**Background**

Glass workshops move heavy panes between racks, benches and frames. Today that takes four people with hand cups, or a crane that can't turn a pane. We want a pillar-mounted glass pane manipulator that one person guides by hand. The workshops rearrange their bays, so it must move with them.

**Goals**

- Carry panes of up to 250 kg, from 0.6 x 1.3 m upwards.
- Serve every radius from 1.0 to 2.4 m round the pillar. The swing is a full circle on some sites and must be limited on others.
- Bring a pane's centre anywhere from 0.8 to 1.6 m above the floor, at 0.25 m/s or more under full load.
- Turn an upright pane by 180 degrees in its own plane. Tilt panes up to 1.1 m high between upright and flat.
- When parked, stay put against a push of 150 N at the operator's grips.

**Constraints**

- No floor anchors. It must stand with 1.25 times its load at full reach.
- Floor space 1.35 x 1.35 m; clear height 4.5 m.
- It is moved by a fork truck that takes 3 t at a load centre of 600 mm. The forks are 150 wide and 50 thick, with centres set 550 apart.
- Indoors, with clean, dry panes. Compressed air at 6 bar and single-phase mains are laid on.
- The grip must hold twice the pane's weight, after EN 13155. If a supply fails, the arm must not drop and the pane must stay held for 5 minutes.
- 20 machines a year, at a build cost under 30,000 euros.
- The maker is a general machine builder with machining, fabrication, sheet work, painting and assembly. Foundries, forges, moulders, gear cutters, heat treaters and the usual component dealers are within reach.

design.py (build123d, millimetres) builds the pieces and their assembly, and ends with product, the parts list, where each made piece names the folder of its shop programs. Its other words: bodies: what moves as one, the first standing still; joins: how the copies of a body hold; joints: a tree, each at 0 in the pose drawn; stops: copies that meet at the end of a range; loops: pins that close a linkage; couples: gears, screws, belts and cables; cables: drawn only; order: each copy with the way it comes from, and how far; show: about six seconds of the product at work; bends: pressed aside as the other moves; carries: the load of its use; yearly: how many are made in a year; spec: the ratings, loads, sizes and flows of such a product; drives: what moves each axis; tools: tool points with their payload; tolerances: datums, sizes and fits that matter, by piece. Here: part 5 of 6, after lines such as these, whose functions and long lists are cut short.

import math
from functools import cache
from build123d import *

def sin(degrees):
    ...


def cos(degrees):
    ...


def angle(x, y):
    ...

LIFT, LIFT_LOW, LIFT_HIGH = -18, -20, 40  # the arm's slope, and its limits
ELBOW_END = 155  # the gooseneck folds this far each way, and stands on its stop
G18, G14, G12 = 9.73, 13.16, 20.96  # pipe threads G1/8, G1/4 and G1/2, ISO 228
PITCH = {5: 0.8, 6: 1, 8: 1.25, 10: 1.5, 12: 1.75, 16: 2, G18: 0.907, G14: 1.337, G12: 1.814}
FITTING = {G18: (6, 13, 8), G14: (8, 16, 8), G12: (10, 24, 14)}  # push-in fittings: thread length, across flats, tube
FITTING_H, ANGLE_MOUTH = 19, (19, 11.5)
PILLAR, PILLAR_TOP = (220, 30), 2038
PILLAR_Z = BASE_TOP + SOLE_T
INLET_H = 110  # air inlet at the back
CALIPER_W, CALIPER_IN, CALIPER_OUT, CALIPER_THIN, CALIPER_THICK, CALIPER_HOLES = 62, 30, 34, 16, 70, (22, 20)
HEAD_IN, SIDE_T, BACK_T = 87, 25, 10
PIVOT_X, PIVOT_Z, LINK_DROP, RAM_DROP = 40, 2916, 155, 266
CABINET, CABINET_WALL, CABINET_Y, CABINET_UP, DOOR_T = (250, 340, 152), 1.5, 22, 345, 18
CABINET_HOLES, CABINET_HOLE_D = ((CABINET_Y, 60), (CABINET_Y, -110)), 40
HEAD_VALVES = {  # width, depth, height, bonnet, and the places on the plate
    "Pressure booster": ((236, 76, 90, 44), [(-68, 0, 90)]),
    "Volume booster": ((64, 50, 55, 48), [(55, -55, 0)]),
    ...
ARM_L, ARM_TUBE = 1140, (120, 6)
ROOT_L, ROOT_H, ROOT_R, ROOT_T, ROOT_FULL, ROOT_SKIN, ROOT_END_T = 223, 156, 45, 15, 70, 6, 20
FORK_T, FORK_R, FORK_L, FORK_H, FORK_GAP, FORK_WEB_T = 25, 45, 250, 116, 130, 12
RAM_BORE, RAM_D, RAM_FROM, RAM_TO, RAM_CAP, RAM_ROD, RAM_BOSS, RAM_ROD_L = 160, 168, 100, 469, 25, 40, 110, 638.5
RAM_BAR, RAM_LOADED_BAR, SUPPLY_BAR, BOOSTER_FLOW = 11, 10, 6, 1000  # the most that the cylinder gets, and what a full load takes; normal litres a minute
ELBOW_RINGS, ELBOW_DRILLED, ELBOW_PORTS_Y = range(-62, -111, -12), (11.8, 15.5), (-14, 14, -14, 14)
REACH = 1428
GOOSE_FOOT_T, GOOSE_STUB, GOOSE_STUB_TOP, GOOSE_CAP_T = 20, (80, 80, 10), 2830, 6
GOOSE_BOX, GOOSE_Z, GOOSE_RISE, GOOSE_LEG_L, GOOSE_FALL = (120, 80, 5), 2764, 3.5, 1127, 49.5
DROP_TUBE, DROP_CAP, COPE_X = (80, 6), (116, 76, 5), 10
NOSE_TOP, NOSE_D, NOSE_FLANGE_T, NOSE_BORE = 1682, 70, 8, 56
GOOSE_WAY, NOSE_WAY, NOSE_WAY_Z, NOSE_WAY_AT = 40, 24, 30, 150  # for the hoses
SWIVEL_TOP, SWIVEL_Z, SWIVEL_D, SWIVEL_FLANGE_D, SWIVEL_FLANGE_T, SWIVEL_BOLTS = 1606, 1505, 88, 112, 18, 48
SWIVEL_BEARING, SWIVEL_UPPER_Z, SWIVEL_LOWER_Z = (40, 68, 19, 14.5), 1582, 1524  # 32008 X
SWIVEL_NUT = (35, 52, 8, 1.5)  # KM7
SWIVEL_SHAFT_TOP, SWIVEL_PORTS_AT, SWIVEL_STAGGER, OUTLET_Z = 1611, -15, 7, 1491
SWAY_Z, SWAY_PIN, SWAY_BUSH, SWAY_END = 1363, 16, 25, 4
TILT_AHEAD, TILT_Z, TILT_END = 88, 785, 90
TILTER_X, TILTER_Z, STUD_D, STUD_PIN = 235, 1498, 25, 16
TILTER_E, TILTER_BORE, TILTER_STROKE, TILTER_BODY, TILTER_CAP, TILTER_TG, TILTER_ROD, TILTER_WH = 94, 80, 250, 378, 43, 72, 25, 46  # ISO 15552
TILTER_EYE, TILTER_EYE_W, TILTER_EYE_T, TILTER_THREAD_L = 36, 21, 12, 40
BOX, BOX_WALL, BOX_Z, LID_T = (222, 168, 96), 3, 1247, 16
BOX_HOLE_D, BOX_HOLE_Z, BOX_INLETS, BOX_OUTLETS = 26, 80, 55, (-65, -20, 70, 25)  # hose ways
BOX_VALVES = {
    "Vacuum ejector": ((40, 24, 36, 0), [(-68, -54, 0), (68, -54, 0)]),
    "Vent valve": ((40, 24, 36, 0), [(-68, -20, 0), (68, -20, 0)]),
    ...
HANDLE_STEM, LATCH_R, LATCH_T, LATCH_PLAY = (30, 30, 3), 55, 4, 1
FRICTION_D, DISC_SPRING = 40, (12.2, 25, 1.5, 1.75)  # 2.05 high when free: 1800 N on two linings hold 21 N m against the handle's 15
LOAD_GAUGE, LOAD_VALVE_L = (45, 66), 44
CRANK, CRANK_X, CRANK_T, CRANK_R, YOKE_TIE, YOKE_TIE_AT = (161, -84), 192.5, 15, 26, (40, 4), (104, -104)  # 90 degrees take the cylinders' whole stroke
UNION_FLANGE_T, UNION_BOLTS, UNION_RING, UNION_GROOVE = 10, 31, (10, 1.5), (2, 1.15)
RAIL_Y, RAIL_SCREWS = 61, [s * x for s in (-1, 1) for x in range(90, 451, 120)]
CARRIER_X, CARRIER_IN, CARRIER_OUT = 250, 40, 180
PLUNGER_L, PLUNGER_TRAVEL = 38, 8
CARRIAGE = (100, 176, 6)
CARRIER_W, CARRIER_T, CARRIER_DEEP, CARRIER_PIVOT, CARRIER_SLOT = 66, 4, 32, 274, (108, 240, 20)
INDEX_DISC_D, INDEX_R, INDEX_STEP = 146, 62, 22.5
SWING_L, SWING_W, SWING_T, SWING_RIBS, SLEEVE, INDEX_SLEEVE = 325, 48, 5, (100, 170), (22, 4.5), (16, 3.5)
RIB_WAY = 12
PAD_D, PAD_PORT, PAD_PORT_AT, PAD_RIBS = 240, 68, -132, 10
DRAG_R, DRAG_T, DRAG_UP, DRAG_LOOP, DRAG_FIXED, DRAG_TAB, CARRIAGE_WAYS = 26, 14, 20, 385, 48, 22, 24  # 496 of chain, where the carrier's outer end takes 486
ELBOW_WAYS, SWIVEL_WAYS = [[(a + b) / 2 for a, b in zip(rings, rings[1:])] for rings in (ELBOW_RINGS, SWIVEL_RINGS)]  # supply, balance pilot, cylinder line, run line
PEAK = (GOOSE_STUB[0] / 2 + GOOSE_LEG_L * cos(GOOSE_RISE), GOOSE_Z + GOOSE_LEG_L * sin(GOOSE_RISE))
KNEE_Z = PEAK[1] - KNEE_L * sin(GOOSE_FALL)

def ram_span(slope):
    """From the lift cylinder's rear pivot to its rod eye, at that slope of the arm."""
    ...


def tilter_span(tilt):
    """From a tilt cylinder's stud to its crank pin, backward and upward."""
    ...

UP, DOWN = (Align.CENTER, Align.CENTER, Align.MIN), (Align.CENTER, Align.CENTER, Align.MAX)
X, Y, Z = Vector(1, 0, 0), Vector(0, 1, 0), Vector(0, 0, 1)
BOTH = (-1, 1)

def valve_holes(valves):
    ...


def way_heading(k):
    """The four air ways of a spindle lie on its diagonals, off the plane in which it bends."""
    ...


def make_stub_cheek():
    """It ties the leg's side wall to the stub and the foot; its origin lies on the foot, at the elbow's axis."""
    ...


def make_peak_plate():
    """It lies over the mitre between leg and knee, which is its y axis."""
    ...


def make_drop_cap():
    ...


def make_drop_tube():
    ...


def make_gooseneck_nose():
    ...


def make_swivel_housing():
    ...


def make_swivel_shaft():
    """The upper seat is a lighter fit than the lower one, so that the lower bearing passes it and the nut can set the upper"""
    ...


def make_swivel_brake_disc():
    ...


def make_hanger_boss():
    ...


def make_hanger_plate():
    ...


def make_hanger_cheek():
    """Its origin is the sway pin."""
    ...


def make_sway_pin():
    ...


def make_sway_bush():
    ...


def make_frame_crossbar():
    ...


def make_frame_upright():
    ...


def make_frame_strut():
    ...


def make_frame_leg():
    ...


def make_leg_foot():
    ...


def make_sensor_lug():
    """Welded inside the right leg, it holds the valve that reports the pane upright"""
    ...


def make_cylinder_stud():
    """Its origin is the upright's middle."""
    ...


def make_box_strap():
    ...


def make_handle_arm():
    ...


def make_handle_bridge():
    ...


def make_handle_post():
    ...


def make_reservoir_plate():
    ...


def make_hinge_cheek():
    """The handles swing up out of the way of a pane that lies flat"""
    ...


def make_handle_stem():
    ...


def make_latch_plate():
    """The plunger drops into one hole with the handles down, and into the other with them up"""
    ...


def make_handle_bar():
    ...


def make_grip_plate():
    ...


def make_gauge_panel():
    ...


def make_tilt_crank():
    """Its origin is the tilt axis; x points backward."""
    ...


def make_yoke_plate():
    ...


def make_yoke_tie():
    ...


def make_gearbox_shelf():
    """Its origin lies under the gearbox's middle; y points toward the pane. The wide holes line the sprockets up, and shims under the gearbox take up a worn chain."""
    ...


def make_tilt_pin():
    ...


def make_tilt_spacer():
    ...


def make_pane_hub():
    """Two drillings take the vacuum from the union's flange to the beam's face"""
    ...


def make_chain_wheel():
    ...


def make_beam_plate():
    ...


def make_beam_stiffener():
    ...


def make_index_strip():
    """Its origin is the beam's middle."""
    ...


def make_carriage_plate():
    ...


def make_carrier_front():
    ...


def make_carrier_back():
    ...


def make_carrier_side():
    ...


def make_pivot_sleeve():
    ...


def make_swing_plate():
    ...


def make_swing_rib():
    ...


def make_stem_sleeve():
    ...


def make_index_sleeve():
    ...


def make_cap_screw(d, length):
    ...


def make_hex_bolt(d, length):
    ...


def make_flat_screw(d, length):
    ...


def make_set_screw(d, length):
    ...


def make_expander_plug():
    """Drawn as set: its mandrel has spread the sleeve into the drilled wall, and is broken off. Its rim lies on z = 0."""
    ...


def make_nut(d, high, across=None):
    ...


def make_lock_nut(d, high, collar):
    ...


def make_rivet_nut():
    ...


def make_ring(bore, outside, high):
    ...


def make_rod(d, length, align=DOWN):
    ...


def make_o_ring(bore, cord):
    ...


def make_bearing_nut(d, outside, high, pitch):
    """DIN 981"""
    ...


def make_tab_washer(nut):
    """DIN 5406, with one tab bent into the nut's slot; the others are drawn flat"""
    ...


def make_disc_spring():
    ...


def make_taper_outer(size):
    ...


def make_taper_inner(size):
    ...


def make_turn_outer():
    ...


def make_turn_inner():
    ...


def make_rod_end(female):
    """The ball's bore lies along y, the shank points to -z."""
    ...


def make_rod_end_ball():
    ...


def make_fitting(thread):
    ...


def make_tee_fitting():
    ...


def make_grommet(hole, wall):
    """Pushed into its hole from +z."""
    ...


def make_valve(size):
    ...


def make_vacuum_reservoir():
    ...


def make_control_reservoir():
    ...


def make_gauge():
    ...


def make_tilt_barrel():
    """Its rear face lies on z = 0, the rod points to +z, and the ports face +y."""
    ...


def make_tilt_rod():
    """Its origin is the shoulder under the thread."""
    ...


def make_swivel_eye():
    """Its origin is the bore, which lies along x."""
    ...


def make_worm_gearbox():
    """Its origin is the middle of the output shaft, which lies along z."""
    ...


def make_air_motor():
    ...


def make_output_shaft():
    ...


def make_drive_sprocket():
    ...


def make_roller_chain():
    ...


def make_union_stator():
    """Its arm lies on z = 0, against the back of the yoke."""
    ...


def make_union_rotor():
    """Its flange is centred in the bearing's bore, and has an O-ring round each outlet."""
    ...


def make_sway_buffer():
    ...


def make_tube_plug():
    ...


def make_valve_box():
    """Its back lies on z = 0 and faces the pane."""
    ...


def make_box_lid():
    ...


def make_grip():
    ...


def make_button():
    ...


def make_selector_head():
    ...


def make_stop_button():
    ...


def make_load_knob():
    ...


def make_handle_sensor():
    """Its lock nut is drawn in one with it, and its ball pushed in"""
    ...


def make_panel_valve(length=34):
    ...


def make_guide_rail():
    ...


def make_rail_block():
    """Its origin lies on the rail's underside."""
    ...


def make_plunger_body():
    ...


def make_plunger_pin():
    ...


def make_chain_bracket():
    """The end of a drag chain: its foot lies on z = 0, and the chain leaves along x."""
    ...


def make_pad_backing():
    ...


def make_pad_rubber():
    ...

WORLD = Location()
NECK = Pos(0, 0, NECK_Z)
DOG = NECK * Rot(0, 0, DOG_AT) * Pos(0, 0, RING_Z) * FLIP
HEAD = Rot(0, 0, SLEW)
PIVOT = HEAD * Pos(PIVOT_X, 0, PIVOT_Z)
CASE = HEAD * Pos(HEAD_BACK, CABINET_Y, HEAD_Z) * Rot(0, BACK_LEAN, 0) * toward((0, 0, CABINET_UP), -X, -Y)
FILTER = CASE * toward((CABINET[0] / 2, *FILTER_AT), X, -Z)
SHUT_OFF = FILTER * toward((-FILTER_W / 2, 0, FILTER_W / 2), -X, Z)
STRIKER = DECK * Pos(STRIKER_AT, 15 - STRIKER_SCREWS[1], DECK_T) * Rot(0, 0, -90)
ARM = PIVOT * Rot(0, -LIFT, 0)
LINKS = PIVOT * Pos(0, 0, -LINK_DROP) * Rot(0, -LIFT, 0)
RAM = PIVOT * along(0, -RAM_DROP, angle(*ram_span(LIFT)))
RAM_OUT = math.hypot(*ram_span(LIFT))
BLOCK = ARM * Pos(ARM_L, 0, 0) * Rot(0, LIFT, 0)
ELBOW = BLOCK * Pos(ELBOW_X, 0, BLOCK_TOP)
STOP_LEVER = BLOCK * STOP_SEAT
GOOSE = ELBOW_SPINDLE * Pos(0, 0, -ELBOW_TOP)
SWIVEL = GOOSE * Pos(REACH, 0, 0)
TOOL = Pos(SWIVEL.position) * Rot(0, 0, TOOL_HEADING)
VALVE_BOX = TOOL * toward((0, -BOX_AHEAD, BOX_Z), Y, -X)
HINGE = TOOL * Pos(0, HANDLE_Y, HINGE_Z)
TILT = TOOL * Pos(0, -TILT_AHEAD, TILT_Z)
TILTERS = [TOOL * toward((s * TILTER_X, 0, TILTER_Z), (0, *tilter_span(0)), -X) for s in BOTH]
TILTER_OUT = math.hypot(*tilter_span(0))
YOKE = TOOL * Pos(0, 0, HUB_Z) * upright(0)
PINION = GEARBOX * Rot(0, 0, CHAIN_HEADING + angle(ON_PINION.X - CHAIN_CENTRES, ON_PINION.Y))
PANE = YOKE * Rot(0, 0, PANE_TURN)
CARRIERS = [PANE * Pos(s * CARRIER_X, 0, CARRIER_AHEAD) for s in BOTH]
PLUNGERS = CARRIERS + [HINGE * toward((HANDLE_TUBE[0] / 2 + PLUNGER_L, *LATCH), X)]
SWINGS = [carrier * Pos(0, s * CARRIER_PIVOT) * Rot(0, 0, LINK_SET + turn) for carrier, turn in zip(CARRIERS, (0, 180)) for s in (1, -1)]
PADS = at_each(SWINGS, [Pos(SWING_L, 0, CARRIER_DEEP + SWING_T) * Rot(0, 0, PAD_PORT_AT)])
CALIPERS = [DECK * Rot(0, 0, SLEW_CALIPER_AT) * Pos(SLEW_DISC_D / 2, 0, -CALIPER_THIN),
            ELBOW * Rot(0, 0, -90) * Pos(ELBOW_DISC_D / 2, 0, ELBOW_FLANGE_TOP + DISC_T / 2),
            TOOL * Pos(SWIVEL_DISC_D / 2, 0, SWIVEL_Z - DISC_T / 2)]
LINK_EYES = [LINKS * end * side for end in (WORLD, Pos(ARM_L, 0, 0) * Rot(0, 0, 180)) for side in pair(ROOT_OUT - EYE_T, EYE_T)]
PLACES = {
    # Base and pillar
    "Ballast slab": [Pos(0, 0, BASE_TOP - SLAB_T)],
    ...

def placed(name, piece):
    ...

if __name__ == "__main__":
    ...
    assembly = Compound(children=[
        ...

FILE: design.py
        *placed("Stub cheek", make_stub_cheek()),  # Stub cheek
        *placed("Peak plate", make_peak_plate()),  # Peak plate
        *placed("Drop cap", make_drop_cap()),  # Drop cap
        *placed("Drop tube", make_drop_tube()),  # Drop tube
        *placed("Gooseneck nose", make_gooseneck_nose()),  # Gooseneck nose
        *placed("Nose grommet", make_grommet(NOSE_WAY, 12)),  # Nose grommet
        *placed("Swivel housing", make_swivel_housing()),  # Swivel housing
        *placed("Swivel screw", make_cap_screw(8, 20)),  # Swivel screw
        *placed("Swivel bearing outer ring", make_taper_outer(SWIVEL_BEARING)),  # Swivel bearing outer ring
        *placed("Swivel bearing inner ring", make_taper_inner(SWIVEL_BEARING)),  # Swivel bearing inner ring
        *placed("Swivel brake disc", make_swivel_brake_disc()),  # Swivel brake disc
        *placed("Swivel disc screw", make_flat_screw(5, 12)),  # Swivel disc screw
        *placed("Swivel shaft", make_swivel_shaft()),  # Swivel shaft
        *placed("Swivel tab washer", make_tab_washer(SWIVEL_NUT)),  # Swivel tab washer
        *placed("Swivel nut", make_bearing_nut(*SWIVEL_NUT)),  # Swivel nut
        *placed("Swivel O-ring", make_o_ring(36, 2.5)),  # Swivel O-ring
        *placed("Air plug", make_expander_plug()),  # Air plug
        *placed("Hanger boss", make_hanger_boss()),  # Hanger boss
        *placed("Boss screw, thread lock", make_cap_screw(10, 25)),  # Boss screw, thread lock
        *placed("Hanger plate", make_hanger_plate()),  # Hanger plate
        *placed("Hanger cheek", make_hanger_cheek()),  # Hanger cheek
        *placed("Sway buffer", make_sway_buffer()),  # Sway buffer
        *placed("Sway pin", make_sway_pin()),  # Sway pin
        *placed("Small end washer", make_ring(8.4, 24, 2)),  # Small end washer
        *placed("Small end screw, thread lock", make_hex_bolt(8, 16)),  # Small end screw, thread lock
        *placed("Frame crossbar", make_frame_crossbar()),  # Frame crossbar
        *placed("Sway bush", make_sway_bush()),  # Sway bush
        *placed("Frame upright", make_frame_upright()),  # Frame upright
        *placed("Frame strut", make_frame_strut()),  # Frame strut
        *placed("Frame leg", make_frame_leg()),  # Frame leg
        *placed("Leg foot", make_leg_foot()),  # Leg foot
        *placed("Sensor lug", make_sensor_lug()),  # Sensor lug
        *placed("Upright sensing valve", make_handle_sensor()),  # Upright sensing valve
        *placed("Cylinder stud", make_cylinder_stud()),  # Cylinder stud
        *placed("Tube plug", make_tube_plug()),  # Tube plug
        *placed("Tilt rod end", make_rod_end(False)),  # Tilt rod end
        *placed("Tilt rod end ball", make_rod_end_ball()),  # Tilt rod end ball
        *placed("Rod end nut", make_nut(20, 10)),  # Rod end nut
        *placed("Valve box", make_valve_box()),  # Valve box

        *placed("Box grommet", make_grommet(BOX_HOLE_D, 4)),  # Box grommet
        *placed("Box lid", make_box_lid()),  # Box lid
        *placed("Lid screw", make_cap_screw(5, 25)),  # Lid screw
        *placed("Vacuum ejector", make_valve(BOX_VALVES["Vacuum ejector"][0])),  # Vacuum ejector
        *placed("Vent valve", make_valve(BOX_VALVES["Vent valve"][0])),  # Vent valve
        *placed("Valve manifold", make_valve(BOX_VALVES["Valve manifold"][0])),  # Valve manifold
        *placed("Release interlock", make_valve(BOX_VALVES["Release interlock"][0])),  # Release interlock
        *placed("Cylinder interlock", make_valve(BOX_VALVES["Cylinder interlock"][0])),  # Cylinder interlock
        *placed("Control guard valve", make_valve(BOX_VALVES["Control guard valve"][0])),  # Control guard valve
        *placed("Bleed valve", make_valve(BOX_VALVES["Bleed valve"][0])),  # Bleed valve
        *placed("Balance regulator", make_valve(BOX_VALVES["Balance regulator"][0])),  # Balance regulator
        *placed("Selector valve", make_valve(BOX_VALVES["Selector valve"][0])),  # Selector valve
        *placed("Vacuum sensing valve", make_valve(BOX_VALVES["Vacuum sensing valve"][0])),  # Vacuum sensing valve
        *placed("Box strap", make_box_strap()),  # Box strap
        *placed("Strap screw", make_cap_screw(6, 12)),  # Strap screw
        *placed("Rivet nut", make_rivet_nut()),  # Rivet nut
        *placed("Box screw", make_cap_screw(6, 25)),  # Box screw
        *placed("Handle arm", make_handle_arm()),  # Handle arm
        *placed("Handle bridge", make_handle_bridge()),  # Handle bridge
        *placed("Handle post", make_handle_post()),  # Handle post
        *placed("Reservoir plate", make_reservoir_plate()),  # Reservoir plate
        *placed("Vacuum reservoir", make_vacuum_reservoir()),  # Vacuum reservoir
        *placed("Control reservoir", make_control_reservoir()),  # Control reservoir
        *placed("Check valve", make_fitting(G18)),  # Check valve
        *placed("Reservoir screw, thread lock", make_hex_bolt(8, 16)),  # Reservoir screw, thread lock
        *placed("Hinge cheek", make_hinge_cheek()),  # Hinge cheek
        *placed("Hinge stop pin", make_rod(8, 50, UP)),  # Hinge stop pin
        *placed("Thrust washer", make_ring(13, FRICTION_D, LATCH_PLAY)),  # Thrust washer
        *placed("Hinge bolt", make_hex_bolt(12, 80)),  # Hinge bolt
        *placed("Hinge disc spring", make_disc_spring()),  # Hinge disc spring
        *placed("Hinge nut", make_lock_nut(12, 10.8, 3.6)),  # Hinge nut
        *placed("Handle sensing valve", make_handle_sensor()),  # Handle sensing valve
        *placed("Gauge panel", make_gauge_panel()),  # Gauge panel
        *placed("Vacuum gauge", make_gauge()),  # Vacuum gauge
        *placed("Load gauge", make_gauge()),  # Load gauge
        *placed("Load regulator", make_panel_valve(LOAD_VALVE_L)),  # Load regulator
        *placed("Load knob", make_load_knob()),  # Load knob
        *placed("Handle stem", make_handle_stem()),  # Handle stem
        *placed("Latch plate", make_latch_plate()),  # Latch plate
        *placed("Handle bar", make_handle_bar()),  # Handle bar
        *placed("Grip plate", make_grip_plate()),  # Grip plate
        *placed("Grip", make_grip()),  # Grip
        *placed("Grip screw", make_cap_screw(6, 16)),  # Grip screw
        *placed("Push button", make_button()),  # Push button
        *placed("Selector head", make_selector_head()),  # Selector head
        *placed("Stop head", make_stop_button()),  # Stop head
        *placed("Panel valve", make_panel_valve()),  # Panel valve
        *placed("Suction valve", make_panel_valve()),  # Suction valve
        *placed("Swivel eye", make_swivel_eye()),  # Swivel eye
        *placed("Eye screw", make_cap_screw(10, 25)),  # Eye screw
        *placed("Tilt cylinder barrel", make_tilt_barrel()),  # Tilt cylinder barrel
        *placed("Tilt cylinder rod", make_tilt_rod()),  # Tilt cylinder rod
        *placed("Crank rod end", make_rod_end(True)),  # Crank rod end
        *placed("Crank rod end ball", make_rod_end_ball()),  # Crank rod end ball
        *placed("Tilt crank", make_tilt_crank()),  # Tilt crank
        *placed("Yoke plate", make_yoke_plate()),  # Yoke plate
        *placed("Yoke tie", make_yoke_tie()),  # Yoke tie
        *placed("Gearbox shelf", make_gearbox_shelf()),  # Gearbox shelf
        *placed("Tilt pin", make_tilt_pin()),  # Tilt pin
        *placed("Tilt spacer", make_tilt_spacer()),  # Tilt spacer
        *placed("Worm gearbox", make_worm_gearbox()),  # Worm gearbox
        *placed("Air motor", make_air_motor()),  # Air motor
        *placed("Output shaft", make_output_shaft()),  # Output shaft
        *placed("Gearbox screw", make_cap_screw(8, 20)),  # Gearbox screw
        *placed("Drive sprocket", make_drive_sprocket()),  # Drive sprocket
        *placed("Sprocket set screw", make_set_screw(6, 10)),  # Sprocket set screw
        *placed("Roller chain", make_roller_chain()),  # Roller chain
        *placed("Pane bearing outer ring", make_turn_outer()),  # Pane bearing outer ring
        *placed("Pane bearing inner ring", make_turn_inner()),  # Pane bearing inner ring
        *placed("Outer ring screw", make_cap_screw(5, 25)),  # Outer ring screw
        *placed("Inner ring screw", make_cap_screw(5, 25)),  # Inner ring screw
        *placed("Pane hub", make_pane_hub()),  # Pane hub
        *placed("Chain wheel", make_chain_wheel()),  # Chain wheel
        *placed("Vacuum union stator", make_union_stator()),  # Vacuum union stator
        *placed("Vacuum union rotor", make_union_rotor()),  # Vacuum union rotor
        *placed("Union O-ring", make_o_ring(*UNION_RING)),  # Union O-ring
        *placed("Rotor screw, thread lock", make_cap_screw(6, 20)),  # Rotor screw, thread lock
        *placed("Tee fitting", make_tee_fitting()),  # Tee fitting
        *placed("Union screw", make_cap_screw(6, 16)),  # Union screw
        *placed("Beam plate", make_beam_plate()),  # Beam plate
        *placed("Beam stiffener", make_beam_stiffener()),  # Beam stiffener
        *placed("Beam screw", make_cap_screw(10, 30)),  # Beam screw
        *placed("Guide rail", make_guide_rail()),  # Guide rail
        *placed("Rail screw", make_cap_screw(6, 20)),  # Rail screw
        *placed("Rail washer", make_ring(8.4, 30, 1.5)),  # Rail washer
        *placed("Rail end screw", make_hex_bolt(8, 16)),  # Rail end screw
        *placed("Index strip", make_index_strip()),  # Index strip
        *placed("Strip screw", make_cap_screw(6, 16)),  # Strip screw
        *placed("Chain bracket", make_chain_bracket()),  # Chain bracket
        *placed("Bracket foot screw", make_cap_screw(5, 10)),  # Bracket foot screw
        *placed("Rail block", make_rail_block()),  # Rail block
        *placed("Carriage plate", make_carriage_plate()),  # Carriage plate
        *placed("Carriage screw", make_cap_screw(6, 16)),  # Carriage screw
        *placed("Index plunger body", make_plunger_body()),  # Index plunger body
        *placed("Plunger nut", make_nut(16, 8)),  # Plunger nut
        *placed("Index plunger pin", make_plunger_pin()),  # Index plunger pin
        *placed("Carrier back", make_carrier_back()),  # Carrier back
        *placed("Carrier side", make_carrier_side()),  # Carrier side
        *placed("Pivot sleeve", make_pivot_sleeve()),  # Pivot sleeve
        *placed("Carrier front", make_carrier_front()),  # Carrier front
        *placed("Swing plate", make_swing_plate()),  # Swing plate
        *placed("Swing rib", make_swing_rib()),  # Swing rib
        *placed("Rib grommet", make_grommet(RIB_WAY, SWING_T)),  # Rib grommet
        *placed("Stem sleeve", make_stem_sleeve()),  # Stem sleeve
        *placed("Index sleeve", make_index_sleeve()),  # Index sleeve
        *placed("Pivot washer", make_ring(13, 24, 2.5)),  # Pivot washer
        *placed("Pivot screw", make_cap_screw(12, 60)),  # Pivot screw
        *placed("Pivot nut", make_lock_nut(12, 10.8, 3.6)),  # Pivot nut
        *placed("Index washer", make_ring(8.4, 24, 2)),  # Index washer
        *placed("Index screw", make_cap_screw(8, 55)),  # Index screw
        *placed("Index nut", make_lock_nut(8, 6.8, 2.4)),  # Index nut
        *placed("Suction plate backing", make_pad_backing()),  # Suction plate backing
        *placed("Suction plate", make_pad_rubber()),  # Suction plate
        *placed("Stem screw", make_cap_screw(12, 55)),  # Stem screw
    ])


# What the pieces are

S235, S355, CRMO = "mild steel S235", "structural steel S355", "alloy steel 42CrMo4"  # the 42CrMo4 is bought quenched and tempered
ALU, HARD_ALU = "aluminium 6061-T6", "aluminium 7075-T6"
RED, BLUE, GREY, ZINC = "#b5121b paint", "#1f62ad paint", "#c9cdcf paint", "zinc steel"
CALIPER = "spring-applied, air-released disc brake caliper for a 6 mm disc, 5 kN clamping, free at 5 bar"
SPHERICAL = "sealed spherical roller bearing 22207, 35 x 72 x 28, static 85 kN"
FORK_SPHERICAL = "sealed spherical roller bearing 22209, 45 x 85 x 28, static 98 kN"
CROSSED = "bolted crossed roller bearing 80 x 165 x 22, static 50.9 kN"
ENCLOSURE = "sheet steel wall enclosure 250 x 340 x 170 with hinged door, drilled"
FILTER_UNIT = "air filter regulator G1/2, 40 micron"
SHUT_OFF_UNIT = "venting ball valve G1/2 with push-in elbow"
LIFT_CYLINDER = "low-friction air cylinder 160 x 262, breakaway 0.1 bar, cushioned, with bushed rear eye and rod eye, up to 12 bar, 22100 N at 11 bar, with two spring-applied rod locks of 16 kN each on one port, free at 4 bar"
TILT_CYLINDER = "ISO air cylinder 80 x 250, 3016 N at 6 bar"
MALE_END = "rod end M20 x 1.5, male, right-hand, bore 20, 42.5 kN"
FEMALE_END = "female rod end M20 x 1.5, right-hand, bore 20, 42.5 kN"
GEAR_MOTOR = "reversible air vane motor 0.25 kW with self-locking worm gearbox 80:1, 40 N m at 20 rpm"
UNION = "two-way rotary union for vacuum, flange 80 with face ports"
PLUNGER = "spring-loaded index plunger M16x1.5, pin 8, travel 8, no rest position"
BALL_SENSOR = "ball-operated 3/2 air valve, M12 x 1 nose, travel 1.5"
SUCTION = "ribbed vacuum suction cup 240 mm for glass, M12, 2300 N at -0.6 bar"


def made(folder, material, finish):
    return {"folder": folder, "material": material, "finish": finish}


def unit(name, material, finish, grams, *threads):
    return {"bought": name, "material": material, "finish": finish, "grams": grams} | ({"threads": list(threads)} if threads else {})


def male(d, start, end, pitch=None):
    return {"male": True, "d": d, "pitch": pitch or PITCH[d], "from": [0, 0, start], "to": [0, 0, end]}


def female(d, at, depth, pitch=None):
    return {"male": False, "d": d, "pitch": pitch or PITCH[d], "from": point(at), "to": point(at, 0, 0, -depth)}


def bearing(name, grams, *threads):
    return unit(name, "bearing steel 100Cr6", "ground steel", grams, *threads)


def bearing_nut(name, size, grams):
    return unit(f"bearing nut DIN 981, {name}, M{size[0]} x {size[3]}", "steel", "steel", grams, female(size[0], Pos(0, 0, size[2]), size[2], size[3]))


LEVELLER = "levelling foot M16 x 100, bell 50, 30 kN"


def fitting(thread, name):
    long, across, tube = FITTING[thread]
    return unit(f"one-touch air fitting {name} for {tube} mm hose, 16 bar", "brass CW617N", "nickel", across ** 2 // 12, male(thread, -long, 0))


def valve(name, grams):
    return unit(name, "aluminium", "anodised aluminium", grams)


def point(frame, x=0, y=0, z=0):
    return list((frame * Pos(x, y, z)).position)


def way(frame, direction):
    return [round(v, 9) for v in (frame * Pos(direction)).position - frame.position]


def copies(*names):
    """Copies by name: "Pin" is all of them, "Pin-2" one, and "Pin-1..4" a run."""
    found = []
    for name in names:
        piece, _, numbers = name.rpartition("-")
        piece, numbers = (name, f"1..{len(PLACES[name])}") if name in PLACES else (piece, numbers)
        first, _, last = numbers.partition("..")
        found += [f"{piece}-{k}" for k in range(int(first), int(last or first) + 1)]
    return found


def place_of(copy):
    piece, _, number = copy.rpartition("-")
    return PLACES[piece][int(number) - 1]


def joined(kind, *pairs):
    """In each pair of names, the copies of the first are shared out in even runs among those of the second."""
    return [[copy, others[k * len(others) // len(some)], kind] for a, b in pairs for some, others in [(copies(a), copies(b))] for k, copy in enumerate(some)]


def start(*names):
    return [{"put": copies(*names)}]


def put(name, travel, direction=Z, frame=None):
    """Steps that bring each copy in from that direction of its own, or of the frame."""
    steps = {}
    for copy in copies(name):
        steps.setdefault(tuple(way(frame or place_of(copy), direction)), []).append(copy)
    return [{"put": some, "from": list(heading), "travel": travel} for heading, some in steps.items()]


def put_unit(travel, direction, frame, *names):
    return [{"put": copies(*names), "from": way(frame, direction), "travel": travel}]


def put_bearings(name, travel, *numbers):
    return [step for k in numbers for step in put_unit(travel, Z, place_of(f"{name} outer ring-{k}"), f"{name} outer ring-{k}", f"{name} inner ring-{k}")]


def put_caliper(k):
    return put_unit(70, X, CALIPERS[k - 1], f"Brake caliper-{k}", f"Brake pad-{2 * k - 1}..{2 * k}")


def put_round(name, *moves):
    """Steps that take each copy round a corner; the moves are its own, from its place outward."""
    return [{"put": [copy], "path": [way(place_of(copy), move) for move in moves]} for copy in copies(name)]


def laid(name, how):
    return [{"put": [copy], "in_place": how} for copy in copies(name)]


def group(name, travel, direction, frame, *steps):
    """What is built aside, and then brought in as one."""
    return [{"group": name, "steps": sum(steps, [])}, {"put": [f"@{name}"]} | ({"from": way(frame, direction), "travel": travel} if travel else {})]


def hinge(name, parent, child, frame, axis, **more):
    return {"name": name, "type": "hinge", "on": parent, "moves": child, "at": point(frame), "axis": way(frame, axis)} | more


def slide(name, parent, child, frame, axis, **more):
    return hinge(name, parent, child, frame, axis, **more) | {"type": "slide"}


def loop(a, b, frame, axis):
    return {"between": [a, b], "at": point(frame), "axis": way(frame, axis)}


# How it goes together
# Cap screws are of class 12.9 and hexagon bolts 10.9, tightened to torque; set screws, the stop sector's screws and the suction plates' stem screws go in with thread lock.
# The parallelogram's bearings are a push fit between shoulders, covers and support rings, whose thickness is chosen to take up the weldments' tolerance.

WELDS = joined(
    "weld", ("Under plate", "Ballast slab"), ("Pocket ceiling", "Under plate"), ("Pocket post", "Under plate"), ("Pocket post", "Skid plate"), ("Corner angle", "Under plate"), ("Corner angle", "Skid plate"),
    ("Pillar tube", "Foot plate"), ("Gusset", "Foot plate"), ("Gusset", "Pillar tube"), ("Pipe reducer", "Pillar tube"), ("Pillar flange", "Pipe reducer"),
    ("Neck flange", "Slew neck"), ("Neck ring", "Slew neck"), ("Head side", "Head sole"), ("Head side", "Head back"), ("Striker bar", "Slew striker"),
    ("Root skin", "Root cheek-1"), ("Root skin", "Root cheek-2"), ("Root skin", "Root end"), ("Root cheek", "Root end"),
    ("Arm flange", "Arm tube"), ("Fork web", "Arm tube"), ("Fork cheek", "Fork web"), ("Fork cheek", "Arm tube"), ("Fork rib", "Fork cheek"), ("Rod lug", "Arm tube"),
    ("Link stud", "Link eye-1..2"), ("Fine link stud", "Link eye-3..4"), ("Handle arm", "Reservoir plate"),
    ("Gooseneck foot", "Gooseneck stub"), ("Gooseneck cap", "Gooseneck stub"), ("Gooseneck leg", "Gooseneck stub"), ("Gooseneck knee", "Gooseneck leg"),
    ("Gooseneck haunch", "Gooseneck foot"), ("Gooseneck haunch", "Gooseneck leg"), *[("Stub cheek", f"Gooseneck {piece}") for piece in ("foot", "stub", "leg", "haunch")],
    ("Peak plate", "Gooseneck leg"), ("Peak plate", "Gooseneck knee"), ("Sensor lug", "Frame leg-2"),
    ("Drop tube", "Gooseneck knee"), ("Drop cap", "Drop tube"), ("Gooseneck nose", "Drop tube"), ("Hanger boss", "Hanger plate"), ("Hanger cheek", "Hanger plate"),
    ("Sway bush", "Frame crossbar"), ("Frame upright", "Frame crossbar"), ("Frame strut", "Frame upright"), ("Frame leg", "Frame strut"), ("Leg foot", "Frame leg"),
    ("Cylinder stud", "Frame upright"), ("Handle arm", "Frame upright"), ("Handle arm", "Handle bridge"), ("Handle post", "Handle bridge"), ("Hinge cheek", "Handle post"), ("Gauge panel", "Handle post"),
    ("Handle stem", "Handle bar"), ("Latch plate", "Handle stem"), ("Grip plate", "Handle bar"),
    ("Tilt crank", "Yoke plate"), ("Tilt crank", "Yoke tie"), ("Gearbox shelf", "Yoke plate"), ("Beam stiffener", "Beam plate"),
    ("Carrier side", "Carrier back"), ("Carrier side", "Carrier front"), ("Pivot sleeve", "Carrier back"),
    *[(f"Swing rib-{2 * k + 1}..{2 * k + 2}", f"Swing plate-{2 * k + side}") for k in range(4) for side in (1, 2)],
    *[(f"{sleeve}-{k + 1}", f"Swing plate-{2 * k + 1}") for sleeve in ("Stem sleeve", "Index sleeve") for k in range(4)])

PRESS_FITS = joined(
    "press", ("Upper slew bearing outer ring", "Slew neck"), ("Lower slew bearing outer ring", "Slew neck"), ("Slew seal", "Slew neck"),
    ("Upper slew bearing inner ring", "Slew spindle"), ("Lower slew bearing inner ring", "Slew spindle"),
    ("Arm dowel", "Root end"), ("Arm dowel", "Arm flange"), ("Air plug", "Swivel shaft"),
    ("Elbow bearing outer ring", "Elbow block"), ("Elbow seal", "Elbow block"), ("Elbow end cap", "Elbow block"), ("Elbow bearing inner ring", "Elbow spindle"),
    ("Upper elbow bearing outer ring", "Elbow block"), ("Upper elbow bearing inner ring", "Elbow spindle"),
    ("Swivel bearing outer ring", "Swivel housing"), ("Swivel bearing inner ring", "Swivel shaft"),
    ("Striker buffer", "Striker bar"), ("Tube plug", "Frame upright"), ("Hinge stop pin", "Hinge cheek-1"),
    ("Large grommet", "Valve plate"), ("Small grommet-1..2", "Cabinet"), ("Small grommet-3", "Head side-1"), ("Small grommet-4", "Head back"), ("Box grommet", "Valve box"),
    ("Nose grommet", "Gooseneck nose"), ("Rib grommet", "Swing rib"))  # the grommets' inner lips are left off

BONDS = joined("glue", ("Spirit level", "Foot plate"), ("Brake pad", "Brake caliper"), ("Suction plate", "Suction plate backing"), ("Stop buffer", "Stop lever"))  # linings and rubber come bonded on


def swing_link(k):
    return group(f"swing link {k}", 110, X, SWINGS[k - 1], start(f"Swing plate-{2 * k - 1}"), put(f"Swing rib-{2 * k - 1}..{2 * k}", 40, Y),
                 put(f"Stem sleeve-{k}", 40), put(f"Index sleeve-{k}", 40), put(f"Swing plate-{2 * k}", 40), put_round(f"Rib grommet-{2 * k - 1}..{2 * k}", 8 * Z, 50 * X),
                 put_unit(30, Z, PANE, f"Suction plate backing-{k}", f"Suction plate-{k}"), put(f"Stem screw-{k}", 60))


def carrier(k):
    two = f"{2 * k - 1}..{2 * k}"
    return group(f"carrier {k}", 60, Z, PANE, start(f"Carrier back-{k}"), put(f"Carrier side-{two}", 40, Z, PANE), put(f"Pivot sleeve-{two}", 40), put(f"Carrier front-{k}", 40),
                 swing_link(2 * k - 1), swing_link(2 * k), put(f"Pivot washer-{two}", 10), put(f"Pivot screw-{two}", 65), put(f"Pivot nut-{two}", 20),
                 put(f"Index washer-{two}", 10), put(f"Index screw-{two}", 60), put(f"Index nut-{two}", 20))


def door_open(steps):
    return [step | ({"aside": {"Cabinet door-1": way(CASE, Vector(0, CABINET[1] + 150, 60))}} if "put" in step else {}) for step in steps]


def carriage(k):
    return group(f"carriage {k}", 55, Z, PANE, start(f"Carriage plate-{k}"), put(f"Chain bracket-{k + 2}", 30), put(f"Bracket foot screw-{k + 2}", 30),
                 put_unit(55, Z, PANE, f"Index plunger body-{k}", f"Index plunger pin-{k}"), put(f"Plunger nut-{k}", 45))


def tilt_cylinder(k):
    at = TILTERS[k - 1]
    return group(f"tilt cylinder {k}", 40, BOTH[k - 1] * X, TOOL, start(f"Tilt cylinder barrel-{k}", f"Tilt cylinder rod-{k}"),
                 put(f"Swivel eye-{k}", 30, -Z), put(f"Eye screw-{4 * k - 3}..{4 * k}", 60), put(f"Rod end nut-{k + 2}", 50), put_unit(40, Z, at, f"Crank rod end-{k}", f"Crank rod end ball-{k}"))


def link(k):
    eyes = [group(f"link eye {j}", 50, -X, LINK_EYES[j - 1], start(f"Link eye-{j}"), put(stud, 60), put(nut, 55))
            for j, stud, nut in ((k, f"Link stud-{k}", f"Link nut-{k}"), (5 - k, f"Fine link stud-{3 - k}", f"Fine link nut-{3 - k}"))]
    return group(f"link {k}", 150, X, LINKS, start(f"Link rod-{k}"), *eyes)


CABINET_VALVE_SCREWS = f"Valve screw-1..{len(valve_holes(HEAD_VALVES))}"
BOX_VALVE_SCREWS = f"Valve screw-{len(valve_holes(HEAD_VALVES)) + 1}..{len(PLACES['Valve screw'])}"

ORDER = sum([
    group("base", 0, Z, WORLD, start("Ballast slab"), put("Under plate", 30, -Z), put("Pocket ceiling", 30, -Z), put("Pocket post", 30, -Z), put("Corner angle", 30, -Z), put("Skid plate", 30, -Z),
          put("Foot nut", 100), put_unit(150, -Z, WORLD, "Levelling foot", "Foot spindle")),
    group("pillar", 50, Z, WORLD, start("Foot plate"), put("Pillar tube", 50), put("Gusset", 50, Y), put("Pipe reducer", 50), put("Pillar flange", 50), put("Inlet fitting", 40)),
    put("Pillar washer", 20), put("Pillar bolt", 60), put("Spirit level", 20),
    group("slew joint", 110, Z, WORLD, start("Slew neck"), put("Neck ring", 130, -Z), put("Neck flange", 30, -Z), put("Stop segment", 60, X), put("Segment screw, thread lock", 25), put_bearings("Upper slew bearing", 60, 1), put("Slew seal", 30),
          put("Slew brake disc", 20), put("Slew disc screw", 25), put("Slew spindle", 230), put_bearings("Lower slew bearing", 80, 1), put("Slew tab washer", 60), put("Slew nut", 60), laid("Tail O-ring", "opened"),
          put("Feed cup", 60, -Z), put("Supply fitting-1", 30)),
    put_round("Neck bolt", 68 * Z, 60 * X), put_round("Neck nut", 26 * Z, 60 * X),
    [{"group": "dog", "steps": start("Stop dog") + put("Dog screw", 60) + put("Dog spacer", 50, -Z) + put("Dog packer", 25, -Z)}, {"put": ["@dog"], "path": [way(DOG, move) for move in (17 * Z, 90 * X)]}],
    put("Supply fitting-2", 30), put("Head deck", 50), put("Deck screw", 60), put_caliper(1), put("Slew caliper screw", 110),
    group("head", 50, Z, WORLD, start("Head sole"), put("Head side", 50, Y), put("Head back", 50), put("Head tie", 260, X, HEAD), put("Tie bolt", 50)),
    put("Head bolt", 50), group("striker", 30, X, STRIKER, start("Slew striker"), put("Striker bar", 50, -Z)), put("Striker screw, thread lock", 35), put_round("Striker buffer", -60 * Z),
    group("lift cylinder", 200, Z, RAM, start("Lift cylinder barrel", "Lift cylinder rod"), put("Port fitting-6", 20), put("Flow fuse", 20), put("Blocking valve", 20), put("Overspeed valve", 20)),
    put("Cylinder spacer", 400, Z, WORLD), put("Cylinder pin", 270),
    group("arm", 300, X, ARM,
          group("root", 0, X, ARM, start("Root end"), put("Root cheek", 30, -X), put("Root skin", 200, -X)),
          group("arm tube", 30, X, ARM, start("Arm tube"), put("Arm flange", 30, -Z), put("Fork web", 30), put("Fork cheek", 180, X), put("Fork rib", 30, Y), put("Rod lug", 30, -Y)),
          put_round("Arm bolt-1..2", 40 * Z, -80 * X), put_round("Arm bolt-3..4", 40 * Z, 80 * X), put("Arm dowel", 35)),
    put("Support ring-1..2", 40), put("Head shaft-1", 240), put_bearings("Pivot bearing", 35, 1, 2), put("Root set screw", 60), put("Root bolt", 25),
    link(1), link(2),
    put("Support ring-3..4", 40), put("Head shaft-2", 240), put_bearings("Pivot bearing", 35, 3, 4), put("Eye set screw-1..2", 400),
    put("Rod pin", 100), put("End washer-1", 10), put("End screw, thread lock-3", 35), put("Bearing cover", 60, -Z), put("Cover screw", 30),
    group("cabinet", 40, Z, CASE, start("Cabinet", "Cabinet door"), put("Air tank", 30, -X), put("Relief valve", 20), door_open(put("Tank screw, thread lock", 20)),
          put_unit(30, Z, FILTER, "Filter regulator", "Regulator knob"), door_open(put("Filter screw, thread lock", 20)), put("Pressure gauge", 20), put_unit(20, Z, SHUT_OFF, "Ball valve", "Ball valve lever"), put("Lever screw", 20)),
    door_open(group("valves", 170, Z, CASE, start("Valve plate"), *[put(name, 20) for name in HEAD_VALVES], put(CABINET_VALVE_SCREWS, 20)) + put("Cabinet screw, thread lock", 170) + put("Large grommet", 170)),
    put("Small grommet", 20),
    group("elbow", 150, X, BLOCK, start("Elbow block"), put_bearings("Fork bearing", 35, 1, 2), put_bearings("Pivot bearing", 35, 5, 6), put("Port fitting-1..5", 20),
          put("Upper elbow bearing outer ring", 45), put("Elbow bearing outer ring", 90), put("Caliper bracket", 25, -X), put("Bracket screw, thread lock", 30),
          group("stop lever", 30, Z, STOP_LEVER, start("Stop lever"), put("Stop buffer", 25)), put("Stop screw, thread lock", 50),
          # The spindle stands on its flange for both inner rings. It goes in greased, and a split collar under the flange presses the seal home and is taken out sideways.
          group("elbow spindle", 210, Z, WORLD, start("Elbow spindle"), put("Elbow seal", 180, -Z), put("Upper elbow bearing inner ring", 170, -Z),
                put("Spindle fitting", 20), laid("Elbow O-ring", "opened")),
          put("Elbow bearing inner ring", 90), put("Elbow tab washer", 70), put("Elbow nut", 70), put("Elbow end cap", 50, -Z),
          group("elbow disc", 40, Z, WORLD, start("Elbow brake disc"), put("Stop sector", 20, -Z), put("Sector screw", 30))),
    put("Fork support ring", 70, X, BLOCK), put("Support ring-5..6", 70, X, BLOCK), put("Fork shaft", 180), put("Link shaft", 180), put("Fork washer", 10), put("Fork screw, thread lock", 40),
    put("Link washer", 10), put("End screw, thread lock-1..2", 35), put("Eye set screw-3..4", 25),
    group("gooseneck", 50, Z, WORLD, start("Gooseneck stub"), put("Gooseneck foot", 30), put("Gooseneck cap", 30), put("Gooseneck leg", 30), put("Gooseneck knee", 30),
          put("Gooseneck haunch", 90, Y), *[put(f"{plate}-{k}", 20, s * Y, GOOSE) for plate in ("Stub cheek", "Peak plate") for k, s in enumerate(BOTH, 1)],
          put("Drop tube", 60, X), put("Drop cap", 30), put("Gooseneck nose", 30, -Z)),
    put("Spindle screw", 45), put_caliper(2), put("Caliper screw-1..2", 100),
    group("swivel", 30, -Z, WORLD, start("Swivel shaft"), put("Air plug", 20), put("Swivel bearing inner ring-2", 120, -Z), laid("Swivel O-ring", "opened"),
          group("swivel housing", 120, Z, WORLD, start("Swivel housing"), put("Angle fitting", 20), put("Swivel bearing outer ring", 30)),
          put("Swivel bearing inner ring-1", 40), put("Swivel tab washer", 20), put("Swivel nut", 20), put("Swivel brake disc", 80), put("Swivel disc screw", 20), put("Collar fitting", 20)),
    put_round("Swivel screw", 22 * Z, 60 * X), put("Nose grommet", 40),
    group("hanger", 70, -Z, WORLD, start("Hanger plate"), put("Hanger boss", 20), put("Hanger cheek", 20, -Y), put("Sway buffer", 20, -Z)),
    put("Boss screw, thread lock", 30), put_unit(110, X, CALIPERS[2], "Brake caliper-3", "Brake pad-5..6"), put("Caliper screw-3..4", 100),
    group("frame", 200, -Z, WORLD, start("Frame crossbar"), put("Sway bush", 70), put("Frame upright-1", 30, -X), put("Frame upright-2", 30, X), put("Frame strut", 30), put("Frame leg", 30, -Z),
          put("Leg foot", 20, -Z), put("Sensor lug", 20, -X), put("Cylinder stud", 60), put("Handle arm", 30), put("Handle bridge", 60, X), put("Reservoir plate", 50), put("Handle post", 30, -Z), put("Hinge cheek", 90, -Y), put("Gauge panel", 20, -Z), put("Tube plug", 20), put("Rivet nut", 20),
          put("Rod end nut-1..2", 20), *[put_unit(60, -Z, WORLD, f"Tilt rod end-{k}", f"Tilt rod end ball-{k}") for k in (1, 2)],
          put("Vacuum gauge", 20), put("Load gauge", 20), put("Panel valve-8..9", 20, -Z), put("Suction valve", 20, -Z), put("Push button-6", 20), put("Selector head-2", 20), put("Stop head-2", 20),
          put("Upright sensing valve", 20), put("Vacuum reservoir", 30, -Z), group("control reservoir", 30, -Z, WORLD, start("Control reservoir"), put("Check valve", 20)), put("Reservoir screw, thread lock", 25)),
    put("Sway pin", 90), put("Small end washer-3", 120), put("Small end screw, thread lock-3", 120),
    group("valve box", 60, -Y, TOOL, start("Valve box"), put("Box grommet", 20), *[put(name, 100) for name in BOX_VALVES], put(BOX_VALVE_SCREWS, 90), put("Box lid", 20), put("Lid screw", 30),
          put("Box strap", 20), put("Strap screw", 20)),
    put("Box screw", 30),
    group("handle", 110, -Z, WORLD, start("Handle bar"), put("Handle stem", 20), put("Latch plate", 40, Z, WORLD), put("Grip plate", 20, Y, TOOL), put("Grip", 20), put("Grip screw", 25),
          put("Panel valve-1..7", 20, -Z), put("Load regulator", 20, -Z), put("Push button-1..5", 20), put("Selector head-1", 20), put("Stop head-1", 20), put("Load knob", 20)),
    put("Thrust washer", 100, -Y, TOOL), put("Hinge bolt", 85), put("Hinge disc spring-1", 35), put("Hinge disc spring-2", 35, -Z), put("Hinge nut", 30), put("Hinge stop pin", 60, -Z), put("Handle sensing valve", 20), put("Plunger nut-3", 20), put_unit(40, Z, PLUNGERS[2], "Index plunger body-3", "Index plunger pin-3"),
    group("yoke", 130, -Z, WORLD, start("Yoke plate"), put("Tilt crank-1", 30, -Z), put("Yoke tie", 30), put("Tilt crank-2", 30), put("Gearbox shelf", 30, -Z),
          put_bearings("Pane bearing", 30, 1), put("Outer ring screw", 30), put("Pane hub", 30), put("Chain wheel", 60), put("Inner ring screw", 30),
          [{"group": "union", "steps": start("Vacuum union stator", "Vacuum union rotor") + put("Union O-ring", 10)}, {"put": ["@union"], "path": [way(YOKE, move) for move in (-46 * Z, 65 * Y, -150 * Z)]}],
          put("Rotor screw, thread lock", 40), put("Union screw", 25)),
    put("Tilt spacer-1..2", 50, -Y, TOOL), put("Tilt pin-1..2", 65), put("End washer-2..3", 10), put("End screw, thread lock-4..5", 28),
    put_unit(40, Y, YOKE, "Worm gearbox", "Air motor", "Output shaft"), put("Gearbox screw", 25), put("Drive sprocket", 40), put("Sprocket set screw", 20), laid("Roller chain", "wound"),
    tilt_cylinder(1), tilt_cylinder(2), put("Small end washer-1..2", 10), put("Small end screw, thread lock-1..2", 25),
    put("Tilt spacer-3..4", 50, Y, TOOL), put("Tilt pin-3..4", 65), put("End washer-4..5", 10), put("End screw, thread lock-6..7", 35),
    group("beam", 30, Z, PANE, start("Beam plate"), put("Beam stiffener", 30, -Z, PANE), put("Guide rail", 30, Z, PANE), put("Rail screw", 30), put("Index strip", 40), put("Strip screw", 40),
          put("Rail block-1..2", 290, -X), put("Rail block-3..4", 290, X), put("Rail washer", 10), put("Rail end screw", 25), put("Chain bracket-1..2", 40), put("Bracket foot screw-1..2", 40),
          carriage(1), carriage(2)),
    put("Beam screw", 45), put("Tee fitting", 25), carrier(1), carrier(2), put("Carriage screw", 55),
], [])


# How it moves

LIFT_DOWN, LIFT_UP = LIFT_LOW - LIFT, LIFT_HIGH - LIFT
SIDE_NAMES = ("left", "right")


def thrust(bore, bar):
    """Newtons from an air cylinder, less 3 per cent for its seals."""
    return 0.97 * math.pi * bore ** 2 / 4 * bar / 10


LIFT_TORQUE = round(thrust(RAM_BORE, RAM_BAR) * RAM_DROP * cos(angle(*ram_span(0))) / 1000, -2)  # N m with the arm level

LIFT_AIR = math.pi * RAM_BORE ** 2 / 4 * math.radians(RAM_DROP) * (RAM_LOADED_BAR + 1) / 1e6  # normal litres for each degree
LIFT_SPEED = math.floor(BOOSTER_FLOW / 60 / LIFT_AIR)
TILT_TORQUE = round(2 * thrust(TILTER_BORE, SUPPLY_BAR) * Vector(*tilter_span(0)).normalized().cross(Vector(*CRANK)).length / 1000, -1)  # N m with the pane upright

# The elbow's air feed is endless too, but the gooseneck is longer than the arm, so a stop keeps the tool off the pillar.
JOINTS = [
    hinge("slew", "base", "head", NECK, Z, after={"lift": 20}, holds_by=["Brake pad-1", "Slew brake disc-1"]),
    hinge("lift", "head", "arm", PIVOT, -Y, range=[LIFT_DOWN, LIFT_UP]),
    hinge("link pivot", "head", "links", LINKS, -Y),
    hinge("level", "arm", "elbow", BLOCK, -Y),
    hinge("lift cylinder pivot", "head", "lift barrel", RAM, -Y),
    slide("lift stroke", "lift barrel", "lift rod", RAM, Z, range=[math.hypot(*ram_span(slope)) - RAM_OUT for slope in (LIFT_LOW, LIFT_HIGH)]),
    hinge("elbow", "elbow", "gooseneck", ELBOW, Z, range=[0, 2 * ELBOW_END], after={"lift": 20, "swivel": 124}, holds_by=["Brake pad-3", "Elbow brake disc-1"]),
    hinge("swivel", "gooseneck", "hanger", TOOL, Z, after={"lift": 20, "elbow": 60}, holds_by=["Brake pad-5", "Swivel brake disc-1"]),
    hinge("sway", "hanger", "frame", TOOL * Pos(0, 0, SWAY_Z), Y, range=[-SWAY_END, SWAY_END], after={"lift": 20}, holds_by=["Sway buffer-1", "Frame crossbar-1"]),
    hinge("handle", "frame", "handle", HINGE, X, range=[0, 90], after={"lift": 20, "elbow": 60, "handle plunger": PLUNGER_TRAVEL}, holds_by=["Index plunger pin-3", "Latch plate-2"]),
    hinge("tilt", "frame", "yoke", TILT, X, range=[0, TILT_END], after={"lift": 20, "elbow": 60, "handle plunger": PLUNGER_TRAVEL, "handle": 90, "sway": 0}),
    *[hinge(f"{side} cylinder pivot", "frame", f"{side} barrel", at, X) for side, at in zip(SIDE_NAMES, TILTERS)],
    *[slide(f"{side} stroke", f"{side} barrel", f"{side} rod", at, Z, range=[math.hypot(*tilter_span(TILT_END)) - TILTER_OUT, 0]) for side, at in zip(SIDE_NAMES, TILTERS)],
    hinge("turn", "yoke", "beam", PANE, Z, after={"lift": 20, "elbow": 60}),
    hinge("pinion", "yoke", "pinion", PINION, Z),
    *[slide(f"{side} carrier", "beam", f"{side} carrier", at, s * X, range=[-CARRIER_IN, CARRIER_OUT], after={"lift": 20, f"{side} plunger": PLUNGER_TRAVEL}, holds_by=[f"Index plunger pin-{k}", f"Index strip-{k}"])
      for k, side, s, at in zip((1, 2), SIDE_NAMES, BOTH, CARRIERS)],
    *[slide(f"{name} plunger", body, f"{name} plunger", at, Z, range=[0, PLUNGER_TRAVEL], holds_by="hand")  # a hand pulls it, and its own spring returns it
      for name, body, at in zip((*SIDE_NAMES, "handle"), ("left carrier", "right carrier", "frame"), PLUNGERS)],
]

# Air and vacuum
# Supply, 6 bar: inlet, 14 mm hose in the pillar, slew spindle, ball valve, filter regulator, first distributor; from there to the booster and the tool.
# Four 8 mm lines pass the elbow and the swivel in ring grooves: the supply and the cylinder line down, the balance pilot and the run line back up.
# The cylinder line starts at a 1.2 mm nozzle in the cylinder's cap, behind all valves: the load gauge.
# Control air: supply, check valve, control reservoir, control guard valve; it feeds the two regulators and the stop valves. The reservoir bridges what motor, ejectors and booster draw.
#   Under 4.5 bar the guard vents it, which locks all axes while the pilot, 3.65 bar at most, still stands.
# Lift: the booster charges the tank to 12 bar and feeds the volume booster, which holds three times the balance pilot in the cylinder: 4.7 bar for the empty tool, 10 for a full load.
#   The pilot comes through the bistable selector valve: from the balance regulator (1.57 bar) while the tool is empty, and from the load regulator at the right grip while it holds a pane.
#   The first sensing valve sets the selector when both circuits are under -0.7 bar. Only the second resets it, when both are over -0.1 bar and the pane is gone.
#   So a sagging vacuum sounds the ejector's whistle, and neither that nor the suction selector changes the lift.
#   The operator turns the load knob up until the pane floats, and back to set it down. The cylinder's line has no throttle; if it bursts, or a full load sinks at 0.5 m/s, the flow fuse shuts.
# Run line: control air, the stop valves on the panel and at the left grip, brake selector. Its air frees the three spring-applied calipers; it passes the overspeed valve to free the rod locks,
#   and the pilot guard valve to open the blocking valve. A stop button, the brake selector, a lost supply or a burst run line thus lock all four hand axes; a pilot under 1.2 bar shuts the cylinder.
#   If a pane breaks or slips off, the rod's side blows through the overspeed valve, which trips at 0.5 m/s: it sets the rod locks and vents the run line, until a stop button resets it.
# Release: run line, suction selector turned off, release button, release interlock (pilot under 1.7 bar), cylinder interlock (cylinder under 5 bar).
#   So the plates let go only while no brake holds the arm, the knob is at its empty end, and something else carries the pane.
# Lost supply: under 3 bar the alarm valve blows its whistle from the tank, for about 8 minutes. The lowering button at the left grip lets the cylinder's air out through the bleed valve,
#   down to 4.5 bar. Once the control guard has tripped, that air also feeds the run line, through the guard and the manifold's shuttle: the brakes are free, and the pane sinks while the button is held.
# Tilt and turn: the left buttons pilot the manifold's tilt valve, the right ones its turn valve; they too take their air from the stop valves.
#   The pane turns only while the upright sensing valve is pressed by the yoke, as a flat one would sweep the operator's place.
#   It tilts flat only while the handle's sensing valve reports the handles up, as the suction frame swings through their lower place. A pane over 1.3 m high is not tilted: its edge would pass the grips.
# Vacuum, two circuits: ejector, check valve, reservoir, vent valve, union, a tee on the hub, and two plates that lie opposite each other, one on each carrier. The suction selector sets the manifold's
#   bistable valve, which drives the ejectors. The release signal resets it, and its other outlet opens the vent valves to the air.
#   Without air the vent valves stay on the reservoirs: 1.5 litres a circuit take 8 minutes from -0.85 bar to the slip of a full load, at a leak of 0.1 l/min.
# A black line to a grip, the panel or a sensing valve is a multi-core tube, and the valves' push-in ports are not drawn

def via(body, frame, *stations):
    """Places on one body: (x, y, z), or (x, y, z, direction) where the hose must run that way."""
    return [(body, Vector(point(frame, *at[:3])), way(frame, at[3]) if len(at) > 3 else None) for at in stations]


def hose(d, colour, *runs):
    stations, through = sum(runs, []), []
    for k, (body, at, heading) in enumerate(stations):
        heading = heading or ((at - stations[k - 1][1]).normalized() + (stations[k + 1][1] - at).normalized()).normalized()
        through.append([body, list(at), list(heading)])
    return {"d": d, "finish": f"{colour} plastic", "through": through}


def port(name, x, y, heading=Z, k=0):
    """A place on the top of a valve; x and y run from -1 to 1."""
    (w, h, high, _), _ = (HEAD_VALVES | BOX_VALVES)[name]
    return via("head" if name in HEAD_VALVES else "frame", PLACES[name][k], (x * (w / 2 - 6), y * (h / 2 - 6), high, heading))


def jumper(d, a, b):
    """A bow of hose between two valves."""
    (body, start, up), (_, end, _) = a + b
    return hose(d, "blue", a, [(body, (start + end) / 2 + Vector(up) * min(40, 0.5 * (start - end).length), None)], b)


def through_back(hole, x, y):
    x, y = CABINET_HOLES[hole][0] + x, CABINET_HOLES[hole][1] + y
    return via("head", CASE, (x, y, 50, -Z), (x, y, -BACK_T, -Z))


def along_arm(y, z=0):
    return via("arm", ARM, (ROOT_FULL, y, z - 36), (ROOT_L, y, z, X), (ARM_L - FORK_GAP, y, z, X))


def manifold(x, y, heading):
    return port("Valve manifold", x, y, heading)


def box_inlet(side, x, z, heading):
    return via("frame", VALVE_BOX, (x - side * BOX_INLETS, BOX[1] / 2, BOX_HOLE_Z + z, heading))


def box_outlet(k, x=0, z=0):
    return via("frame", VALVE_BOX, (BOX_OUTLETS[k] + x, 8 - BOX[1] / 2, BOX_HOLE_Z + z, -Y), (BOX_OUTLETS[k] + x, -10 - BOX[1] / 2, BOX_HOLE_Z + z, -Y))


def fitted(body, copy, sense):
    return via(body, place_of(copy), (0, 0, FITTING_H, sense * Z))


def caliper_port(body, k):
    return via(body, CALIPERS[k], (CALIPER_OUT + 10, 0, -50, -X))


def gooseneck_hose(k):
    y, z, drop, side, high = 6 * sin(way_heading(k)), -6 * cos(way_heading(k)), SWIVEL_TOP + NOSE_WAY_Z, (-1) ** k, SWIVEL_WAYS[k]
    turns = [(64 + 3 * k, NOSE_WAY_AT - side * 14, SWIVEL_TOP + 2), *[(r, SWIVEL_PORTS_AT + side * turn, high + up) for r, turn, up in ((57 + 2 * k, 130, 10), (53, 95, -3), (57, 58, -2))]]
    return hose(8, "blue", fitted("gooseneck", f"Spindle fitting-{k + 1}", 1),
                via("gooseneck", GOOSE, (GOOSE_STUB[0] / 2, y, GOOSE_Z + z, X), (PEAK[0] - 150, y, PEAK[1] - 10 + z, X), (PEAK[0] + 90, y, PEAK[1] - 100 + z),
                    (REACH - DROP_TUBE[0] / 2, y, KNEE_Z + DROP_TUBE[0] / 2 + z, X - 0.4 * Z), (REACH + z, y, KNEE_Z - 40, -Z), (REACH + z, y, drop + 90, -Z)),
                via("gooseneck", SWIVEL * Rot(0, 0, NOSE_WAY_AT), (NOSE_D / 2, -side * abs(y), drop + (1 if k > 1 else -1) * abs(z), X)),
                via("gooseneck", SWIVEL, *[(r * cos(turn), r * sin(turn), at) for r, turn, at in turns]),
                via("gooseneck", place_of(f"Angle fitting-{k + 1}"), (ANGLE_MOUTH[0], 0, ANGLE_MOUTH[1], -X)))


def arm_hose(k, *source):
    """From its source through the arm, and under the fork's shaft to the elbow block."""
    y, z = math.copysign(6, ELBOW_PORTS_Y[k]), 6 if k < 2 else -6
    return hose(8, "blue", *source, along_arm(y, z), via("elbow", BLOCK, (-30, 2 * y, z - 44), (0, ELBOW_PORTS_Y[k], z - 39 - k, X)), fitted("elbow", f"Port fitting-{k + 1}", -1))


def from_cabinet(k, *valve):
    return port(*valve), via("head", CASE, (30 * k - 18, 30 + 18 * k, 115)), through_back(0, 10 * k - 10, 4)


def link_valves(d, body, a, b, long=34):
    """A bow of hose between the backs of two panel valves."""
    start, end = via(body, a, (8, 8, -long, -Z)), via(body, b, (-8, 8, -34, Z))
    return hose(d, "blue" if d == 4 else "black", start, [(body, (start[0][1] + end[0][1]) / 2 + Vector(start[0][2]) * 22, None)], end)


def tilt_hose(side, far):
    name, z = f"{SIDE_NAMES[side > 0]} barrel", TILTER_EYE + (TILTER_BODY - TILTER_CAP / 2 if far else TILTER_CAP / 2)
    out = 8 * far
    return hose(6, "black", manifold(-side * (1 - 0.2 * far), 1, Z), box_inlet(side, side * (out - 7), 5, Y),
                via("frame", TOOL, (side * (115 - out), 75, TILTER_Z - 30), (side * 190, 90, TILTER_Z + 40 + out)),
                via(name, TILTERS[side > 0], (0, 105 + 2 * out, TILTER_EYE - 20), *[(0, 112, z - 50)] * far, (0, TILTER_E / 2 + 22, z, -Y)))


def suction_hose(k):
    body, side, end, near = f"{SIDE_NAMES[k // 2]} carrier", BOTH[k // 2], (1, -1)[k % 2], (-1, 1, 1, -1)[k]
    middle = CARRIER_DEEP / 2
    return hose(6, "black", via(body, CARRIERS[k // 2], (side * (DRAG_TAB + 8), DRAG_R + 3 * end, -CARRIAGE[2] - DRAG_UP, -side * X), *[(side * 24, 0, -20)] * (end < 0),
                                (0, end * CARRIAGE_WAYS, -3, Z + 0.5 * end * Y), (0, end * RAIL_Y, middle, end * Y), (0, end * (CARRIER_PIVOT - 90), middle, end * Y)),
                via(body, SWINGS[k], (INDEX_R - 8, near * 19, middle), (SWING_RIBS[0], 0, middle, X), (SWING_RIBS[1] + SWING_T, 0, middle, X), (SWING_L - 95, -32, 6)),
                via(body, PADS[k], (PAD_PORT, 0, -2, Z)))


HOSES = [
    hose(14, "black", via("base", WORLD, (0, PILLAR[0] / 2 - FITTING[G12][0] - FITTING_H, PILLAR_Z + INLET_H, -Y), (0, 0, PILLAR_Z + INLET_H + 90, Z)), fitted("base", "Supply fitting-1", -1)),
